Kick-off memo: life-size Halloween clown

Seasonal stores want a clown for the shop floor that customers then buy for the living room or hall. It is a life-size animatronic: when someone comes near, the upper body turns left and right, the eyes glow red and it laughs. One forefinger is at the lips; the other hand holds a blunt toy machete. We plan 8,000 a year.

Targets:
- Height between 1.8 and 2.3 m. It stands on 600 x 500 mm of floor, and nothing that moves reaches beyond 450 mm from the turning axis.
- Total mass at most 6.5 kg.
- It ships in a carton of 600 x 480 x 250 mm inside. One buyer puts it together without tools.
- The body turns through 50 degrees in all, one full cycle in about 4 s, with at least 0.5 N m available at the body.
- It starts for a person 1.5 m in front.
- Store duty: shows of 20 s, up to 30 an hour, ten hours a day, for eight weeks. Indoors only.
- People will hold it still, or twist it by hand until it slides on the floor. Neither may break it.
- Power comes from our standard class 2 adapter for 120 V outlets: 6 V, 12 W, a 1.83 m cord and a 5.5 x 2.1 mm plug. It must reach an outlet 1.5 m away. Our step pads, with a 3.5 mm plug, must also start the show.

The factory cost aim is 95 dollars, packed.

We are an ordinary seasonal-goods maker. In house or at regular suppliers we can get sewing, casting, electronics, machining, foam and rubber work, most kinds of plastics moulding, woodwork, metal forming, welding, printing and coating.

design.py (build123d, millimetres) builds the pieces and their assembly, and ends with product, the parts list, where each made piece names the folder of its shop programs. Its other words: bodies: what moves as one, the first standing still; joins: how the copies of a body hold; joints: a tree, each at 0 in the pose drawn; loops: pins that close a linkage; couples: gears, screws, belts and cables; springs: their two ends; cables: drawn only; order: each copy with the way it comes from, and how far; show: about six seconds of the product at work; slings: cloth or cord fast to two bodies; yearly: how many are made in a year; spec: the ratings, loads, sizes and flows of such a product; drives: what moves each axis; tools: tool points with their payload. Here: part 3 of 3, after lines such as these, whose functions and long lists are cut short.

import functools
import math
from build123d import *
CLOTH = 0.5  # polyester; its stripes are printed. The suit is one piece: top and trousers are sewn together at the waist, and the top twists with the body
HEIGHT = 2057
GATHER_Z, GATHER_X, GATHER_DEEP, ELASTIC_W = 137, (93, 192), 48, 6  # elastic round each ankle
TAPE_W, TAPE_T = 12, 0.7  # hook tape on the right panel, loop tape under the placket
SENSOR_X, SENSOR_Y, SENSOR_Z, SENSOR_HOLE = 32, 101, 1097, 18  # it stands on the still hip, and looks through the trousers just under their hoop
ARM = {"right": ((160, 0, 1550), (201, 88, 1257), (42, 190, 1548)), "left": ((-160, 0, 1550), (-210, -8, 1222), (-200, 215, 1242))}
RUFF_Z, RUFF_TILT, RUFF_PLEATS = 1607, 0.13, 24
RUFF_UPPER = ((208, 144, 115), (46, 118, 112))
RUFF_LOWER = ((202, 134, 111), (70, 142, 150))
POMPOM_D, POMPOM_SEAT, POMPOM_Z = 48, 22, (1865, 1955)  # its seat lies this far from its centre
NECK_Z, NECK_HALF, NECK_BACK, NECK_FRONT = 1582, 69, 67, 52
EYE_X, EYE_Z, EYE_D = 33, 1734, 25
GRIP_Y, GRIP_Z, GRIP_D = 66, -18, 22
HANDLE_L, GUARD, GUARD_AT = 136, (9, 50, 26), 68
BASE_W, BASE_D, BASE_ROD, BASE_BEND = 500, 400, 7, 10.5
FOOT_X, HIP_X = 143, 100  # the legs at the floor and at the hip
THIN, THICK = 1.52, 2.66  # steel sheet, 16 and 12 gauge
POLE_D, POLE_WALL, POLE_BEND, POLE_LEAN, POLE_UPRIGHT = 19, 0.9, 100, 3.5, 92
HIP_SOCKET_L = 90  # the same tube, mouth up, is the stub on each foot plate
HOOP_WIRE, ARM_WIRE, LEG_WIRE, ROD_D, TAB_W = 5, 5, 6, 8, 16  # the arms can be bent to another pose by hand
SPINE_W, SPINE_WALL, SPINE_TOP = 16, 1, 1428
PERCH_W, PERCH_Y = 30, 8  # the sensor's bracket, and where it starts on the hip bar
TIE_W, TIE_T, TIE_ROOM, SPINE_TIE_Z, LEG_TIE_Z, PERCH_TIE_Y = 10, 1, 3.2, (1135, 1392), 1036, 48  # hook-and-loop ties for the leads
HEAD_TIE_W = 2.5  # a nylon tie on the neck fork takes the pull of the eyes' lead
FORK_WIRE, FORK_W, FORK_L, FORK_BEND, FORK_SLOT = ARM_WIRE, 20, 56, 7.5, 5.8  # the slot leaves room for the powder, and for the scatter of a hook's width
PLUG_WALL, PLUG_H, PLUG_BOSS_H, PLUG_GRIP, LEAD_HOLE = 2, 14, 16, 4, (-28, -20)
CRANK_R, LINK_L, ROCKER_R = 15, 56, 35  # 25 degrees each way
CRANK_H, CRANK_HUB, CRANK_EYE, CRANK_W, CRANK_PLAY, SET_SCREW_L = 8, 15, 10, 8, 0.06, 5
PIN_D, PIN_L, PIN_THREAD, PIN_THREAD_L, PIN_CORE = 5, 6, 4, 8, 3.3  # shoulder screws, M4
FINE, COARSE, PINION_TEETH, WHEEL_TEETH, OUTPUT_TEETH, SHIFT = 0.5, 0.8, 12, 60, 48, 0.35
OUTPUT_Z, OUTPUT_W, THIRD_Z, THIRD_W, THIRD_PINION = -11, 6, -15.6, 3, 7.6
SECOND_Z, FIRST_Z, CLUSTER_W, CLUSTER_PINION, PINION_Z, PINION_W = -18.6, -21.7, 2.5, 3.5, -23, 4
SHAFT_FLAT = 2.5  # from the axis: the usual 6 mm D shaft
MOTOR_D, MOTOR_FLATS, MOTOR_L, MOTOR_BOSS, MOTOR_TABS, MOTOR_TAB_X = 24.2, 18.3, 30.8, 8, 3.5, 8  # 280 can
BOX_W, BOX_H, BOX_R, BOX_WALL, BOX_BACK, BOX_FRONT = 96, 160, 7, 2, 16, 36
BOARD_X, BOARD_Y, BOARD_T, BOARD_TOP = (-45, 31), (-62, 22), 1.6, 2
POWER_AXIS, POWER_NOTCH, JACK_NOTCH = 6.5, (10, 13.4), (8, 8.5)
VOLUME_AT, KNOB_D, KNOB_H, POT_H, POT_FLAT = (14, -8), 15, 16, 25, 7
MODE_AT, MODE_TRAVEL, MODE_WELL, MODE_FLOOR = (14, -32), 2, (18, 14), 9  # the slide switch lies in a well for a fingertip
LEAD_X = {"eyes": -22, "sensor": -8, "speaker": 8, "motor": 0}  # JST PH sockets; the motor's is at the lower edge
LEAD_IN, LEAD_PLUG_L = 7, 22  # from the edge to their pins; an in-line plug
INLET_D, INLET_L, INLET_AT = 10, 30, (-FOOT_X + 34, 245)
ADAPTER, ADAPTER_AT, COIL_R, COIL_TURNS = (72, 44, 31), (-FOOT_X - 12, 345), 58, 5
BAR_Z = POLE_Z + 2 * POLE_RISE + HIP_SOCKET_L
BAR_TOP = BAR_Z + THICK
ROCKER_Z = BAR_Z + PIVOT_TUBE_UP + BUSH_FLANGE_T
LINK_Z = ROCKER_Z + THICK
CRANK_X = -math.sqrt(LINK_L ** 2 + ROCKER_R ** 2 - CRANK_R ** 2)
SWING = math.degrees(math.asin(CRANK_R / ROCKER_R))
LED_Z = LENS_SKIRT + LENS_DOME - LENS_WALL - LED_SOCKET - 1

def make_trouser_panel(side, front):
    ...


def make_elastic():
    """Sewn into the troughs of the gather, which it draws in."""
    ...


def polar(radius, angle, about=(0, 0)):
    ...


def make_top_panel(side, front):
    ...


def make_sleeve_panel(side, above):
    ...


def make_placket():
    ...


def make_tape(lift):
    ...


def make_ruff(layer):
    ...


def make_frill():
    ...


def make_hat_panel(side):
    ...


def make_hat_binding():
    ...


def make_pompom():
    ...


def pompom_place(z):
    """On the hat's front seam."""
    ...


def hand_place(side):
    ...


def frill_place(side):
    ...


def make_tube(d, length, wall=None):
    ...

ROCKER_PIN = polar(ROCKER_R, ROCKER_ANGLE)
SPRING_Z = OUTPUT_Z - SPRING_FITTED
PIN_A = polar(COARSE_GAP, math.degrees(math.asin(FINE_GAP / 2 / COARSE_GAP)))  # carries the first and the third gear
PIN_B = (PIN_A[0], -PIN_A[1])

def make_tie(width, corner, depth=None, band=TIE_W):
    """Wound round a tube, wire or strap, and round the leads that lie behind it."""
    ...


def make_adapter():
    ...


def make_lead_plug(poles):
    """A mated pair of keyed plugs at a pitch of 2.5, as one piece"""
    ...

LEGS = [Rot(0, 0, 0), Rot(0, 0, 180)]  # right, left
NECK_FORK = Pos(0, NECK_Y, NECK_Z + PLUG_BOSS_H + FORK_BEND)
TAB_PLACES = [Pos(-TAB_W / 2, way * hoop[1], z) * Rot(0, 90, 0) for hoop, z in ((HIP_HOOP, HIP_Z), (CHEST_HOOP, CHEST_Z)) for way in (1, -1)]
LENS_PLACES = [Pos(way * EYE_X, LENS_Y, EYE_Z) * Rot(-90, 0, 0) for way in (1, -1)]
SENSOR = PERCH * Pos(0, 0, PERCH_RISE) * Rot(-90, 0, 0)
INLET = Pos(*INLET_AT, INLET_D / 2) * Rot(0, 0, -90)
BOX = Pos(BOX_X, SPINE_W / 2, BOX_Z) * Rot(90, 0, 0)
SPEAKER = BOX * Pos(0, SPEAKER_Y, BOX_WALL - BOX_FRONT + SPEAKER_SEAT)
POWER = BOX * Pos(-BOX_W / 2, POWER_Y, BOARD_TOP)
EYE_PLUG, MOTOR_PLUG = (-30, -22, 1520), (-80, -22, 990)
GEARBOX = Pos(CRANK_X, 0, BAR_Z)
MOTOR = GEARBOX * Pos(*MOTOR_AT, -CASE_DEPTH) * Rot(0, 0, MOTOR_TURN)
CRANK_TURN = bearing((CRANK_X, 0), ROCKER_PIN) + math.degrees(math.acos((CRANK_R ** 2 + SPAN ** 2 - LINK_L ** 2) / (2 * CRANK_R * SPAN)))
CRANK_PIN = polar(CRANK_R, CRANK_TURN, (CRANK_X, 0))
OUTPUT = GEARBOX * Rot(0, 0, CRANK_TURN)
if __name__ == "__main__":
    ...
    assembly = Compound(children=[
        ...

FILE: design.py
        *[Pos(at) * make_lead_plug(2) for at in (EYE_PLUG, MOTOR_PLUG)],  # Lead plug
        *[Pos(0, 0, z) * make_tie(SPINE_W, 2 * SPINE_WALL) for z in SPINE_TIE_Z],  # Spine tie
        Pos(-HIP_X, 0, LEG_TIE_Z) * make_tie(POLE_D, POLE_D / 2 - 0.1),  # Leg tie
        Pos(SENSOR_X, PERCH_TIE_Y, BAR_TOP + THIN / 2) * Rot(-90, 0, 0) * make_tie(PERCH_W, 0.1, THIN),  # Sensor tie
        NECK_FORK * Rot(0, 90, 0) * make_tie(FORK_WIRE, FORK_WIRE / 2 - 0.1, band=HEAD_TIE_W),  # Head tie
        Pos(ADAPTER_AT) * Rot(0, 0, -90) * make_adapter(),  # Mains adapter

        Location() * make_trouser_panel("right", True),  # Trouser right front
        Location() * make_trouser_panel("right", False),  # Trouser right back
        Location() * make_trouser_panel("left", True),  # Trouser left front
        Location() * make_trouser_panel("left", False),  # Trouser left back
        *[leg * Pos(sum(GATHER_X) / 2, 0, GATHER_Z) * make_elastic() for leg in LEGS],  # Ankle elastic
        Location() * make_top_panel("right", True),  # Top right front
        Location() * make_top_panel("right", False),  # Top right back
        Location() * make_top_panel("left", True),  # Top left front
        Location() * make_top_panel("left", False),  # Top left back
        Location() * make_placket(),  # Placket
        Location() * make_tape(0),  # Hook tape
        Location() * make_tape(TAPE_T),  # Loop tape
        Location() * make_sleeve_panel("right", False),  # Sleeve right outer
        Location() * make_sleeve_panel("right", True),  # Sleeve right inner
        Location() * make_sleeve_panel("left", True),  # Sleeve left outer
        Location() * make_sleeve_panel("left", False),  # Sleeve left inner
        *[frill_place(side) * make_frill() for side in ARM],  # Wrist frill
        Pos(0, 0, RUFF_Z) * make_ruff(RUFF_LOWER),  # Ruff lower
        Pos(0, 0, RUFF_Z + CLOTH + 0.1) * make_ruff(RUFF_UPPER),  # Ruff upper
        Location() * make_hat_panel("right"),  # Hat right
        Location() * make_hat_panel("left"),  # Hat left
        Location() * make_hat_binding(),  # Hat binding
        *[place * make_tube(HOOP_WIRE + 2 * CLOTH, TAB_W, CLOTH) for place in TAB_PLACES],  # Hoop tab
        *[pompom_place(z) * make_pompom() for z in POMPOM_Z],  # Pom-pom
    ])


# ---------------------------------------------------------------- the product
def made(material, finish, *names, **more):
    return {name: {"folder": name.lower().replace(" ", "_"), "material": material, "finish": finish, **more} for name in names}


def bought(what, *names, **more):
    return {name: {"bought": what, **more} for name in names}


def copies(name, *numbers):
    return [f"{name}-{k}" for k in numbers or [1]]


def each(*names):
    return [name if name[-1].isdigit() or name[0] == "@" else f"{name}-1" for name in names]


def joined(how, *pairs):
    return [[*each(*pair), how] for pair in pairs]


def put(names, way=None, travel=30, **more):
    return {"put": each(*([names] if isinstance(names, str) else names)), **({"from": list(way), "travel": travel} if way else {}), **more}


def group(name, *steps):
    return {"group": name, "steps": list(steps)}


def spot(place, *at):
    return list((place * Pos(*at)).position)


def hinge(name, on, moves, at, axis=(0, 0, 1), **more):
    return {"name": name, "type": "hinge", "on": on, "moves": moves, "at": list(at), "axis": list(axis), **more}


def lead(d, finish, *points):
    """A cable through (body, point) pairs; at each it runs from the point before toward the point after, and straight where two lie along one axis."""
    def heading(a, p, b):
        steps = [step.normalized() for step in (p - a, b - p) if step.length]
        return next((step for step in steps if max(map(abs, step)) > 0.99999), sum(steps, Vector()))

    line = [Vector(p) for _, p in points]
    ways = [heading(*three) for three in zip(line[:1] + line, line, line[1:] + line[-1:])]
    return {"d": d, "finish": finish, "through": [[on, list(p), list(way.normalized())] for (on, _), p, way in zip(points, line, ways)]}


def on(name, *points):
    return [(name, p) for p in points]


def from_board(name, off):
    """From a pin of the board's socket out through the socket's mouth."""
    edge, way = (BOARD_Y[0], -1) if name == "motor" else (BOARD_Y[1], 1)
    return on("torso", *(spot(BOX, LEAD_X[name] + off, edge + way * y, BOARD_TOP + 2.5) for y in (-1, 6)))


def at_plug(plug, way, off=0, down=False):
    """Into (way -1) or out of (way 1) an in-line plug, running up or down."""
    return [Vector(plug) + Vector(off, 0, way * (-1 if down else 1) * (LEAD_PLUG_L / 2 + z)) for z in (0, 10)[::way]]


def through_tie(x, y, z, down=False):
    return [(x, y, z + way * (TIE_W / 2 + 6)) for way in ((1, -1) if down else (-1, 1))]


def behind_spine(x, z, down=False):
    return through_tie(x, -(SPINE_W + TIE_ROOM) / 2, z, down)


def behind_leg(x, down=False):
    return through_tie(x - HIP_X, -math.sqrt(((POLE_D + TIE_ROOM) / 2) ** 2 - x * x), LEG_TIE_Z, down)


def adapter_cord():
    """From the adapter through its coil to the inlet."""
    (x, y), steps = ADAPTER_AT, 8 * COIL_TURNS - 2
    start = [(x, y - ADAPTER[0] / 2, 15), (x - 5, y - ADAPTER[0] / 2 - 10, 16)]
    coil = [(*polar(COIL_R, 225 - 45 * k, ADAPTER_AT), 1.7 + 3.5 * (steps - k) / 8) for k in range(steps)]
    return on("legs", *start, *coil, spot(INLET, -66, 6, -3), spot(INLET, -34, 0, 0), spot(INLET, -22, 0, 0))


def extension_lead():
    """From the inlet over the base's rod, under the shoe and up the trouser leg, in a slack loop from the leg tie to the spine tie, and round the box to its socket."""
    x = -FOOT_X
    floor = [spot(INLET, INLET_L, 0, 0), (x + 34, BASE_D / 2 - 3, 9), (x + 34, 172, 4), (x + 36, 100, 3), (x + 44, 46, 3.5), (x + 55, 14, 14), (x + 55, 4, 44)]
    leg = [*floor, (x + 52, -5, 90), (x + 44, -5, GATHER_Z + 3), (x + 40, -9, 165), (x + 28, -24, 220), (x + 22, -35, 420), (-HIP_X - 8, -35, 700), (-HIP_X, -34, 886), (-HIP_X, -15, 960)]
    loop = [(-HIP_X + 3, -27, BAR_Z - 9), (-80, -56, BAR_Z + 1), (-38, -68, BAR_Z + 12), (-4, -46, BAR_Z + 26)]
    box = [(-10, -22, 1166), (-60, -28, 1184), (-128, -30, 1208), spot(POWER, -41, -2, 21), *(spot(POWER, x, 0, POWER_AXIS) for x in (-27, -22))]
    return [*on("legs", *leg, *behind_leg(0), *loop), *on("torso", *behind_spine(1, SPINE_TIE_Z[0]), *box)]


def motor_lead(off):
    """From the board through the spine tie, in a slack loop to the leg tie, and on to the in-line plug."""
    return [*from_board("motor", -off), *on("torso", spot(BOX, -off, -BOX_H / 2, 5), (-50 - off, -4, 1162 - off), (-18, -11, 1158 - off), *behind_spine(-3.5 - off, SPINE_TIE_Z[0], True)),
            *on("legs", (-10 - off, -42, BAR_Z + 28), (-42, -58 - off, BAR_Z + 12), (-78, -46 - off, BAR_Z - 4), *behind_leg(4.5 - off, True), *at_plug(MOTOR_PLUG, -1, -off, True))]


def motor_tail(off):
    return on("legs", *at_plug(MOTOR_PLUG, 1, -off, True), (-66 - 2 * off, 0, 958), *(spot(MOTOR, off * MOTOR_TAB_X, 0, -MOTOR_L - z) for z in (20, MOTOR_TABS)))


def eye_lead(off):
    return [*from_board("eyes", off), *on("torso", spot(BOX, off - 3, BOX_H / 2 - 8, 5), spot(BOX, off - 3, BOX_H / 2 + 6, 5), (-40 + off, -6, 1366 - off), *behind_spine(off - 3, SPINE_TIE_Z[1]),
                                          *at_plug(EYE_PLUG, -1, off))]


def head_lead(off, lens):
    """Through the neck plug, and through the tie behind the fork's crown."""
    tied = [spot(NECK_FORK, x, -(FORK_WIRE + TIE_ROOM) / 2 + 0.4, -0.8 * off) for x in (-8, 8)]
    return on("torso", *at_plug(EYE_PLUG, 1, off), (LEAD_HOLE[0] + off, LEAD_HOLE[1], NECK_Z + 8), *tied, spot(NECK_FORK, 22 + off, -2, 22), (off * 20, 30, EYE_Z - 14),
              spot(lens, 1.27 * off, 0, LED_Z - 14), spot(lens, 1.27 * off, 0, LED_Z - 4))


def sensor_lead():
    """Out of the box's top, down behind the spine, in a slack loop from the spine tie to the tie on the bracket, and into the sensor."""
    spine = [spot(BOX, 3, BOX_H / 2 - 2, 5), (-48, -6, 1352), (-22, -16, 1352), (4, -12, 1315), *behind_spine(4.5, SPINE_TIE_Z[0], True)]
    loop = [(18, -34, BAR_Z + 27), (52, -36, BAR_Z + 20), (62, -4, BAR_Z + 14), (38, 20, BAR_Z + 8)]
    tied = [(SENSOR_X, PERCH_TIE_Y + y, BAR_TOP + THIN + TIE_ROOM / 2) for y in (-9, 7)]
    return [*from_board("sensor", 0), *on("torso", *spine), *on("legs", *loop, *tied, spot(SENSOR, 0, 0, -10), spot(SENSOR, 0, 0, -4))]


def speaker_lead(off):
    return [*from_board("speaker", off), *on("torso", spot(BOX, LEAD_X["speaker"] + off, BOARD_Y[1] + 11, -4), spot(SPEAKER, 3 * off, -16, 16), spot(SPEAKER, 3 * off, -16, 9.3))]


UP, DOWN, FRONT, REAR, RIGHT, LEFT = (0, 0, 1), (0, 0, -1), (0, 1, 0), (0, -1, 0), (1, 0, 0), (-1, 0, 0)
ALONG_PINS = (*polar(1, CRANK_TURN + 90), 0)
SIDES = {"right": 1, "left": 2}
LEAN = {k: (way * -math.sin(math.radians(POLE_LEAN)), 0, math.cos(math.radians(POLE_LEAN))) for k, way in ((1, 1), (2, -1))}
STEEL, SHEET, BLACK, RED = "mild steel S235", "steel DC01", "black paint", "#7d2026 fabric"
TROUSERS = [f"Trouser {side} {half}" for side in SIDES for half in ("front", "back")]
TOP = [f"Top {side} {half}" for side in SIDES for half in ("front", "back")]
SLEEVES = [f"Sleeve {side} {half}" for side in SIDES for half in ("outer", "inner")]
FOUR = (1, 2, 3, 4)
CORES = ((1, "red plastic"), (-1, "black plastic"))


def forearm(side):
    return tuple((Vector(ARM[side][2]) - Vector(ARM[side][1])).normalized())


product = {
    "name": "Life-size Halloween clown animatronic",
    "yearly": 8000,
    "pieces": {
        **made(STEEL, BLACK, "Base frame", "Runner", "Cross rod", "Spigot", "Leg pole", "Hip socket", "Pivot tube", "Wire socket", "Hip hoop", "Hoop leg", "Pivot", "Spine", "Cross bar", "Neck bar",
               "Fork", "Chest hoop", "Shoulder rib", "Shoulder leg", "Arm wire right", "Arm wire left"),
        **made(STEEL, BLACK, "Foot stub", folder="hip_socket"),
        **made(SHEET, BLACK, "Foot plate", "Hip bar", "Rocker", "Box strap", "Hook bracket", "Sensor bracket"),
        **made("sintered steel", "blackened steel", "Crank", threads=[{"male": False, "d": PIN_THREAD, "pitch": 0.7, "from": start, "to": end} for start, end in (
            ([CRANK_R, 0, 0], [CRANK_R, 0, -CRANK_H]), ([0, CRANK_HUB / 2, -CRANK_H / 2], [0, SHAFT_FLAT, -CRANK_H / 2]))]),
        **made("free-cutting steel 11SMnPb30", "blackened steel", "Output shaft"),
        **made("spring steel", "steel", "Clutch spring"),
        **made("ABS", "black plastic", "Gear case", "Gear lid", "Motor cup", "Control box", "Speaker cover", "Neck plug"),
        **made("acetal (POM)", "white plastic", "Motor pinion", "Cluster gear", "Third gear", "Clutch disc", "Link"),
        **made("PA6", "white plastic", "Output wheel"),
        **made("PETG", "clear", "Drive guard"),
        **made("acrylic", "white plastic", "Eye lens"),
        **made("FR4", "green", "Control board"),
        **made("PVC", "#c9a184 paint", "Head"),
        **made("HDPE", "#4a1518 plastic", "Shoe"),
        **made("foam", "#4a3f38 plastic", "Hand right", "Hand left"),
        **made("foam", "#8b8d90 plastic", "Machete"),
        **made("foam", "dark grey", "Leg foam"),
        **made("fabric", RED, *TROUSERS, *TOP, *SLEEVES, "Placket", "Wrist frill", "Ruff lower", "Ruff upper"),
        **made("felt", RED, "Hat right", "Hat left"),  # faced with the suit's cloth
        **bought("polyester binding tape, 6 wide", "Hat binding", material="fabric", finish=RED, grams=1),
        **bought("knitted elastic, 6 wide, sewn into a ring", "Ankle elastic", material="fabric", finish="white fabric", grams=1),
        **bought("sew-on hook tape, 12 wide", "Hook tape", material="fabric", finish="black fabric", grams=1.3),
        **bought("sew-on loop tape, 12 wide", "Loop tape", material="fabric", finish="black fabric", grams=1.3),
        **bought("yarn pom-pom 48", "Pom-pom", material="felt", finish="#a3181d fabric", grams=5),
        **bought("hook-and-loop strap, 16 wide", "Hoop tab", material="fabric", finish="black fabric", grams=0.3),
        **bought("polyethylene foam tube 34 x 5", "Arm foam right", "Arm foam left", material="foam", finish="dark grey", grams=15),
        **bought("tube snap button 5 mm, single, for 17 mm tube", "Spring button", material="spring steel", finish="zinc steel", grams=2.4, flexible=True),
        **bought("flanged plain bush 10 x 12 x 10, flange 18, plastic", "Pivot bush", material="filled pa6 with solid lubricant", finish="dark grey plastic", grams=0.7),
        **bought("flanged plain bush 6 x 8 x 8, flange 12, plastic", "Upper shaft bush", material="filled pa6 with solid lubricant", finish="dark grey plastic", grams=0.35),
        **bought("sintered bronze bush 4 x 8 x 4", "Lower shaft bush", material="sintered bronze", finish="bronze", grams=1),
        **bought("small brushed DC motor 280, 6 V, 9500 rpm, with knurled shaft and suppression capacitors", "Motor", material="steel", finish="zinc steel", grams=41.5),
        **bought("small brushed DC motor 280, 6 V, 9500 rpm, with knurled shaft and suppression capacitors", "Motor shaft", material="steel", finish="steel", grams=0.3),
        **bought("self-adhesive foam pad 10 x 3", "Motor pad", material="foam", finish="black", grams=0.03),
        **bought("shoulder screw 5 x 6, M4, 12.9, with a locking patch", "Link screw", material="alloy steel 12.9", finish="blackened steel", grams=3.4,
                 threads=[{"male": True, "d": PIN_THREAD, "pitch": 0.7, "from": [0, 0, -2], "to": [0, 0, -PIN_THREAD_L]}]),
        **bought("set screw ISO 4026 M4 x 5, with a locking patch", "Crank screw", material="steel", finish="blackened steel", grams=0.4,
                 threads=[{"male": True, "d": PIN_THREAD, "pitch": 0.7, "from": [0, 0, 0], "to": [0, 0, -SET_SCREW_L]}]),
        **bought("R-clip 2 mm, for 8 to 10 mm pin, DIN11024, zinc-plated", "Shoulder clip", material="spring steel", finish="zinc steel", grams=2.39, flexible=True),
        **bought("ISO2338 2.5x16", "Clutch pin"),
        **bought("ISO2338 2x24", "Gear pin"),
        **bought("ISO7089 M6", "Spring washer"),
        **bought("ISO7089 M10", "Pivot washer"),
        **bought("DIN6799 5", "Shaft clip"),
        **bought("DIN6799 8", "Pivot clip"),
        **bought("TAPPING 2.9x9.5", "Lid screw", "Cup screw", "Board screw", "Cover screw", "Sensor screw"),
        **bought("TAPPING 2.9x13", "Gearbox screw"),
        **bought("ISO7045 M3x8", "Guard screw", "Box screw"),
        **bought("ISO10511 M4", "Link nut"),
        **bought("ISO10511 M3", "Guard nut", "Box nut"),
        **bought("LED 5", "Eye LED", finish="red"),
        **bought("PCB potentiometer 9 mm, 10k linear, M7 bush, D shaft 15", "Volume pot", material="steel", finish="zinc steel", grams=3.4),
        **bought("PCB potentiometer 9 mm, 10k linear, M7 bush, D shaft 15", "Volume pot shaft", material="aluminium", finish="aluminium", grams=1.1),
        **bought("control knob for shaft 6 mm D, 15 x 16, black", "Volume knob", material="ABS", finish="black plastic", grams=1.9),
        **bought("slide switch SP3T, 3 positions, 10.6 x 4.4, 2 mm travel, lever 4", "Mode switch", material="steel", finish="zinc steel", grams=0.46),
        **bought("slide switch SP3T, 3 positions, 10.6 x 4.4, 2 mm travel, lever 4", "Mode switch lever", material="acetal (POM)", finish="black plastic", grams=0.04),
        **bought("PCB DC socket 5.5 x 2.1, 2.5 A", "Power socket", material="PA6", finish="black plastic", grams=1.6),
        **bought("DC plug 5.5 x 2.1, moulded on its cord", "Power plug", material="PVC", finish="black plastic", grams=4),
        **bought("in-line DC socket 5.5 x 2.1, 3 A, moulded on a 1.83 m extension lead of 2 x 0.5 mm2", "Power inlet", material="PVC", finish="black plastic", grams=5),
        **bought("paper cone speaker, 50 mm, 8 ohm, 1 W, with ferrite magnet", "Speaker", material="steel", finish="zinc steel", grams=37),
        **bought("passive infrared sensor module, 3.3 V, 2 m, 80 degrees, in a housing for two screws, with 0.8 m lead", "Infrared sensor", material="ABS", finish="black plastic", grams=7),
        **bought("in-line plug and socket, JST SM, 2 poles, 3 A", "Lead plug", material="PA6", finish="black plastic", grams=1.2),
        **bought("nylon cable tie 2.5 x 100", "Head tie", material="PA6", finish="black plastic", grams=0.2, flexible=True),
        **bought("hook-and-loop cable tie, 10 wide", "Spine tie", "Leg tie", "Sensor tie", material="fabric", finish="black fabric", grams=0.6),

        **bought("plug-in mains adapter, 120 V to 6 V 2 A, class 2, with 1.83 m cord", "Mains adapter", material="PC", finish="black plastic", grams=150),
    },
    "bodies": {
        "legs": ["Base frame-1"],
        "torso": [*each("Rocker", "Pivot", "Pivot washer", "Pivot clip", "Spine", "Cross bar", "Neck bar", "Chest hoop", "Link screw-2", "Link nut", "Head", "Neck plug", "Machete", "Control box", "Speaker cover",
                        "Control board", "Volume pot", "Mode switch", "Power socket", "Power plug", "Speaker", "Lead plug-1", "Fork", "Head tie", "Hat binding",
                        "Placket", "Hook tape", "Loop tape", "Ruff lower", "Ruff upper", *TOP, *SLEEVES),
                  *each(*(f"{name} {side}" for name in ("Arm wire", "Arm foam", "Hand", "Hat") for side in SIDES)),
                  *(c for name in ("Box strap", "Shoulder rib", "Shoulder leg", "Shoulder clip", "Eye lens", "Eye LED", "Spine tie", "Wrist frill", "Pom-pom") for c in copies(name, 1, 2)),
                  *(c for name in ("Board screw", "Cover screw", "Box screw", "Box nut") for c in copies(name, *FOUR)),
                  *copies("Wire socket", 3, 4), *copies("Hoop tab", 3, 4), *copies("Hook bracket", 1, 2, 3)],
        "crank": each("Output shaft", "Output wheel", "Clutch disc", "Clutch spring", "Spring washer", "Shaft clip", "Clutch pin", "Crank", "Crank screw", "Link screw-1"),
        "link": ["Link-1"],
        "third gear": ["Third gear-1"],
        "second gear": ["Cluster gear-2"],
        "first gear": ["Cluster gear-1"],
        "rotor": each("Motor shaft", "Motor pinion"),
        "knob": each("Volume pot shaft", "Volume knob"),
        "lever": ["Mode switch lever-1"],
    },
    "joins": [
        *joined("weld", ("Pivot tube", "Hip bar"), ("Pivot", "Rocker"), ("Spine", "Rocker"), ("Cross bar", "Spine"), ("Hook bracket-3", "Neck bar"), ("Sensor bracket", "Hip bar")),
        *(join for side, k in SIDES.items() for join in [
            *joined("weld", (f"Runner-{k}", "Base frame"), ("Cross rod", f"Runner-{k}"), (f"Foot plate-{k}", f"Runner-{k}"), (f"Foot plate-{k}", "Cross rod"), (f"Foot stub-{k}", f"Foot plate-{k}"),
                    (f"Spigot-{k}", f"Foot stub-{k}"), (f"Spigot-{k + 2}", f"Leg pole-{k}"), (f"Spigot-{k + 4}", f"Leg pole-{k + 2}"), (f"Hip socket-{k}", "Hip bar"), (f"Wire socket-{k}", "Hip bar"), (f"Hoop leg-{k}", "Hip hoop"),
                    (f"Box strap-{k}", "Spine"), (f"Wire socket-{k + 2}", "Cross bar"), (f"Shoulder rib-{k}", "Chest hoop"), (f"Shoulder leg-{k}", f"Shoulder rib-{k}"), (f"Hook bracket-{k}", "Chest hoop"),
                    ("Neck bar", f"Shoulder leg-{k}")),
            *joined("snap", *((f"Spring button-{n}", f"Spigot-{n}") for n in (k, k + 2, k + 4)),
                    (f"Spring button-{k}", f"Leg pole-{k}"), (f"Spring button-{k + 2}", f"Leg pole-{k + 2}"), (f"Spring button-{k + 4}", f"Hip socket-{k}"), (f"Shoulder clip-{k}", f"Wire socket-{k + 2}")),
            *joined("press", (f"Leg foam-{k}", f"Leg pole-{k}"), (f"Leg foam-{k + 2}", f"Leg pole-{k + 2}"), (f"Pivot bush-{k}", "Pivot tube"), (f"Gear pin-{k}", "Gear case")),
            *joined("rests", (f"Shoe-{k}", f"Foot plate-{k}"), (f"Hoop leg-{k}", "Hip bar"), (f"Arm wire {side}", f"Hook bracket-{k}")),
            *joined("tie", (f"Hoop tab-{k}", "Hip hoop"), (f"Hoop tab-{k + 2}", "Chest hoop"), (f"Spine tie-{k}", "Spine")),
            *joined("glue", (f"Arm foam {side}", f"Arm wire {side}"), (f"Hand {side}", f"Arm wire {side}"), (f"Eye lens-{k}", "Head"), (f"Eye LED-{k}", f"Eye lens-{k}"), (f"Hat {side}", "Head"), (f"Pom-pom-{k}", "Hat right")),
            *joined("sew", (f"Trouser {side} front", f"Trouser {side} back"), (f"Top {side} front", f"Top {side} back"), (f"Sleeve {side} outer", f"Sleeve {side} inner"),
                    (f"Sleeve {side} inner", f"Top {side} back"), (f"Sleeve {side} inner", f"Top {side} front"), *((f"Wrist frill-{k}", f"Sleeve {side} {half}") for half in ("outer", "inner")),
                    ("Ruff lower", f"Top {side} front"), ("Hat binding", f"Hat {side}"),
                    *(pair for half in ("front", "back") for pair in ((f"Top {side} {half}", f"Trouser {side} {half}"), (f"Ankle elastic-{k}", f"Trouser {side} {half}"))))]),
        *joined("sew", ("Trouser right front", "Trouser left front"), ("Trouser right back", "Trouser left back"), ("Top right front", "Top left front"), ("Ruff upper", "Ruff lower"), ("Hat right", "Hat left")),
        *joined("sew", ("Top right back", "Top left back")),  # only from the waist to the placket's foot
        *joined("sew", ("Placket", "Top left back"), ("Loop tape", "Placket"), ("Hook tape", "Top right back")),
        *joined("sew", *zip(copies("Hoop tab", *FOUR), TROUSERS[:2] + TOP[:2])),
        *joined("press", ("Motor pinion", "Motor shaft"), ("Upper shaft bush", "Gear lid"), ("Lower shaft bush", "Gear case"), ("Volume knob", "Volume pot shaft")),
        *joined("press", ("Power plug-1", "Power socket"), ("Power plug-2", "Power inlet")),  # the socket's contact spring holds it
        *joined("snap", ("Shaft clip", "Output shaft"), ("Pivot clip", "Pivot")),
        *joined("glue", ("Machete", "Hand left"), ("Fork", "Neck plug"), ("Neck plug", "Head"), ("Speaker", "Speaker cover"), ("Motor pad", "Motor cup")),
        *joined("solder", ("Volume pot", "Control board"), ("Mode switch", "Control board"), ("Power socket", "Control board")),
        *joined("rests", ("Neck plug", "Hook bracket-3")),
        *joined("tie", ("Leg tie", "Hip socket-2"), ("Sensor tie", "Sensor bracket"), ("Head tie", "Fork")),
    ],
    "joints": [
        hinge("twist", "legs", "torso", (0, 0, ROCKER_Z), range=[-SWING, SWING]),
        hinge("crank", "legs", "crank", (CRANK_X, 0, BAR_Z)),
        hinge("link", "crank", "link", (*CRANK_PIN, LINK_Z)),
        hinge("third gear", "legs", "third gear", spot(GEARBOX, *PIN_A, THIRD_Z)),
        hinge("second gear", "legs", "second gear", spot(GEARBOX, *PIN_B, SECOND_Z)),
        hinge("first gear", "legs", "first gear", spot(GEARBOX, *PIN_A, FIRST_Z)),
        hinge("rotor", "legs", "rotor", spot(MOTOR, 0, 0, 0)),
        hinge("volume", "torso", "knob", spot(BOX, *VOLUME_AT, BOX_BACK), REAR, range=[-150, 150]),
        {"name": "mode", "type": "slide", "on": "torso", "moves": "lever", "at": spot(BOX, *MODE_AT, BOX_BACK), "axis": list(RIGHT), "range": [-MODE_TRAVEL, MODE_TRAVEL]},
    ],
    "loops": [{"between": ["link", "torso"], "at": [*ROCKER_PIN, LINK_Z], "axis": list(UP)}],
    "slings": [[panel, "legs", "torso"] for panel in each(*TOP)],
    "couples": [
        {"follows": "third gear", "drive": "crank", "ratio": -OUTPUT_TEETH / PINION_TEETH, "between": ["Third gear-1", "Output wheel-1"]},
        {"follows": "second gear", "drive": "third gear", "ratio": -WHEEL_TEETH / PINION_TEETH, "between": ["Cluster gear-2", "Third gear-1"]},
        {"follows": "first gear", "drive": "second gear", "ratio": -WHEEL_TEETH / PINION_TEETH, "between": ["Cluster gear-1", "Cluster gear-2"]},
        {"follows": "rotor", "drive": "first gear", "ratio": -WHEEL_TEETH / PINION_TEETH, "between": ["Motor pinion-1", "Cluster gear-1"]},
    ],
    # Rated: the motor's 2 mN m through 500 to 1 at 65 %. Speed: 8000 rpm, on the 5.5 V that reach it and at the show's 0.25 N m. The clutch sets the peak.
    "drives": [{"joint": "crank", "by": ["Motor-1", "Motor shaft-1"], "rated": 0.65, "peak": 1.0, "speed": 96, "brake": False}],
    "tools": [{"on": "Hand left-1", "at": spot(hand_place("left"), 0, GRIP_Y, GRIP_Z), "payload_kg": 0.05}],
    "springs": [{"copy": "Clutch spring-1", "from": ["crank", spot(OUTPUT, 0, 0, SPRING_Z)], "to": ["crank", spot(OUTPUT, 0, 0, OUTPUT_Z)]}],
    # Rails: 6 V, 2 A from the adapter by its cord and the extension lead, behind a 1.5 A resettable fuse and a reverse diode; 3.3 V, 0.1 A from the board's regulator.
    # Motor: 6 V, 0.3 A running and up to 1 A when the clutch jumps, behind a 0.75 A resettable fuse of its own; low-side MOSFET Q1 with a flyback diode;
    # motor lead, two cores of 0.3 mm2, slack across the waist, with its in-line plug under the hip.
    # Eyes: two red LEDs in series, 6 V, 15 mA; MOSFET Q2 and a resistor; eye lead with its in-line plug under the neck.
    # Speaker: 8 ohm, 1 W; bridge amplifier on 6 V; speaker lead inside the box.
    # Infrared sensor: 3.3 V, 1 mA; an input of the controller; sensor lead, three cores, slack across the waist, plugged in on the board.
    # No brake, encoder, fan or stop button: the motor runs as long as the sound, and the plug is pulled to stop it.
    "cables": [
        *(lead(3, "black rubber", *part()) for part in (adapter_cord, extension_lead)),
        *(lead(1.4, colour, *part(off)) for part in (motor_lead, motor_tail) for off, colour in CORES),
        *(lead(1.2, colour, *eye_lead(off)) for off, colour in CORES),
        *(lead(1.2, colour, *head_lead(off, lens)) for (off, colour), lens in zip(CORES, LENS_PLACES)),
        lead(1.2, "red plastic", *on("torso", spot(LENS_PLACES[0], -1.27, 0, LED_Z - 4), spot(LENS_PLACES[0], -10, 0, LED_Z - 17), spot(LENS_PLACES[1], 10, 0, LED_Z - 17), spot(LENS_PLACES[1], 1.27, 0, LED_Z - 4))),
        *(lead(1.2, colour, *speaker_lead(off)) for off, colour in CORES),
        lead(2.6, "black plastic", *sensor_lead()),
    ],
    "order": [
        put("Base frame"), put(copies("Runner", 1, 2), UP), put("Cross rod", UP), put(copies("Foot plate", 1, 2), UP), put(copies("Foot stub", 1, 2), UP), put(copies("Spigot", 1, 2), UP, 40),
        put(copies("Spring button", 1, 2), UP, 100),
        *(step for k in (1, 2) for step in [
            group(f"shin {k}", put(f"Leg pole-{k}"), put(f"Spigot-{k + 2}", LEAN[k], 40), put(f"Spring button-{k + 2}", LEAN[k], 100)),
            put(f"@shin {k}", UP, 90), put(f"Shoe-{k}", path=[[0, 0, HIP_SOCKET_L + POLE_UPRIGHT], list(Vector(LEAN[k]) * 450)]), put(f"Leg foam-{k}", LEAN[k], 440),
            group(f"thigh {k}", put(f"Leg pole-{k + 2}"), put(f"Spigot-{k + 4}", UP, 40), put(f"Spring button-{k + 4}", UP, 100), put(f"Leg foam-{k + 2}", -Vector(LEAN[k]), 360)),
            put(f"@thigh {k}", LEAN[k], 90)]),
        group("suit", put(TOP[0]), put(TOP[1], REAR), put(TOP[2], LEFT), put(TOP[3], REAR), put("Hook tape", REAR), put("Loop tape", REAR), put("Placket", REAR),
              *(put(name, RIGHT if "right" in name else LEFT) for name in SLEEVES), *(put(f"Wrist frill-{k}", forearm(side)) for side, k in SIDES.items()), put("Ruff lower", UP), put("Ruff upper", UP),
              *(put(name, FRONT if "front" in name else REAR) for name in TROUSERS), put(copies("Ankle elastic", 1, 2), DOWN, 110)),
        group("spine", put("Rocker"), put("Pivot", DOWN), put("Spine", UP), put(copies("Box strap", 1, 2), FRONT), put("Cross bar", UP), put(copies("Wire socket", 3, 4), UP)),
        group("motor", put(["Motor", "Motor shaft"]), put("Motor pinion", UP, 10)),
        group("output", put("Output shaft"), put("Clutch pin", ALONG_PINS, 14), put("Clutch disc", DOWN, 35), put("Output wheel", DOWN, 35), put("Clutch spring", DOWN), put("Spring washer", DOWN),
              put("Shaft clip", polar(1, CRANK_TURN + 180) + (0,), 12)),
        group("lid", put("Gear lid"), put("Upper shaft bush", UP, 8)),
        group("cup", put("Motor cup"), put("Motor pad", UP, 40)),
        group("gearbox", put("Gear case"), put("Lower shaft bush", UP, 35), put("@motor", DOWN, 15), put("@cup", DOWN, 42), put(copies("Cup screw", 1, 2), DOWN), put(copies("Gear pin", 1, 2), UP), put("Cluster gear-1", UP), put("Cluster gear-2", UP),
              put("Third gear", UP), put("@output", UP, 35), put("@lid", UP), put(copies("Lid screw", 1, 2), UP)),
        group("board", put("Control board"), put(["Volume pot", "Volume pot shaft"], REAR), put(["Mode switch", "Mode switch lever"], REAR), put("Power socket", REAR)),
        group("cover", put("Speaker cover"), put("Speaker", REAR, 40)),
        group("control box", put("Control box"), put("@board", FRONT), put(copies("Board screw", *FOUR), FRONT), put("@cover", FRONT), put(copies("Cover screw", *FOUR), FRONT, 50), put("Volume knob", REAR)),
        group("hip", put("Hip bar"), put("Pivot tube", DOWN), put(copies("Hip socket", 1, 2), DOWN), put(copies("Wire socket", 1, 2), UP), put("Sensor bracket", UP),
              put("Pivot bush-1", UP), put("Pivot bush-2", DOWN), put("Infrared sensor", FRONT), put(copies("Sensor screw", 1, 2), REAR),
              put("@gearbox", DOWN), put(copies("Gearbox screw", *FOUR), UP), put("@spine", UP, 60), put("Pivot washer", DOWN), put("Pivot clip", LEFT, 9), put("Crank", UP), put("Crank screw", ALONG_PINS, 10), put("Link", UP),
              put("Link nut", FRONT, 15), put(copies("Link screw", 1, 2), UP), put("Drive guard", UP, 35), put(copies("Guard screw", 1, 2), UP), put(copies("Guard nut", 1, 2), DOWN),
              put("@control box", path=[[-40, 0, 0], [0, -60, 0]]), put(copies("Box screw", *FOUR), REAR), put(copies("Box nut", *FOUR), FRONT, 8)),
        put("@suit", UP, 1100), put("@hip", UP, 160),  # the frame goes in through the open back, with the top let down to the hips
        group("hoop", put("Hip hoop"), put(copies("Hoop leg", 1, 2), DOWN)), put("@hoop", UP, 520),
        put(copies("Hoop tab", 1, 2), in_place="wound"),
        group("shoulders", put("Chest hoop"), put(copies("Shoulder rib", 1, 2), UP), put(copies("Shoulder leg", 1, 2), DOWN, 150), put(copies("Hook bracket", 1, 2), UP), put("Neck bar", DOWN), put("Hook bracket-3", FRONT)),
        put("@shoulders", UP, 160), put("Shoulder clip-1", LEFT, 26), put("Shoulder clip-2", RIGHT, 26),
        put("Power inlet", UP), put("Power plug-1", LEFT, 12), put(copies("Lead plug", 1, 2), REAR), put([*copies("Spine tie", 1, 2), "Leg tie", "Sensor tie"], in_place="wound"),
        put(copies("Hoop tab", 3, 4), in_place="wound"),
        *(step for side, k in SIDES.items() for step in [
            group(f"{side} arm", put(f"Arm wire {side}"), put(f"Arm foam {side}", along=f"Arm wire {side}-1"), put(f"Hand {side}", forearm(side), 60),
                  *([put("Machete", (hand_place(side) * Pos(1, 0, 0)).position - hand_place(side).position, HANDLE_L)] if side == "left" else [])),
            put(f"@{side} arm", UP, 60)]),  # it is passed up its sleeve from the cuff before it drops into the bracket
        *(group(f"eye {k}", put(f"Eye lens-{k}"), put(f"Eye LED-{k}", REAR, 12)) for k in (1, 2)),
        group("neck", put("Neck plug"), put("Fork", UP, 45), put("Head tie", in_place="wound")),
        group("head", put("Head"), put(["@eye 1"], FRONT), put(["@eye 2"], FRONT), put("@neck", DOWN, 40)), put("@head", UP, 60),
        group("hat", put("Hat right"), put("Hat left", LEFT), put("Hat binding", UP, 300), put(copies("Pom-pom", 1, 2), FRONT)), put("@hat", UP, 100),
        put("Mains adapter", UP), put("Power plug-2", FRONT, 12),
    ],
    "show": [{"light": True, "seconds": 0.5}, {"move": {"crank": 540}, "seconds": 5.6, "steady": True}],
    "spec": {"grams": 5700, "size": [BASE_W, None, HEIGHT], "volts": 6, "watts": 12, "use": "indoor",
             "work": [{"drive": "crank", "by": "motor", "out": "twist", "travel": 50, "newtons": 500, "rated": 650}]},
}
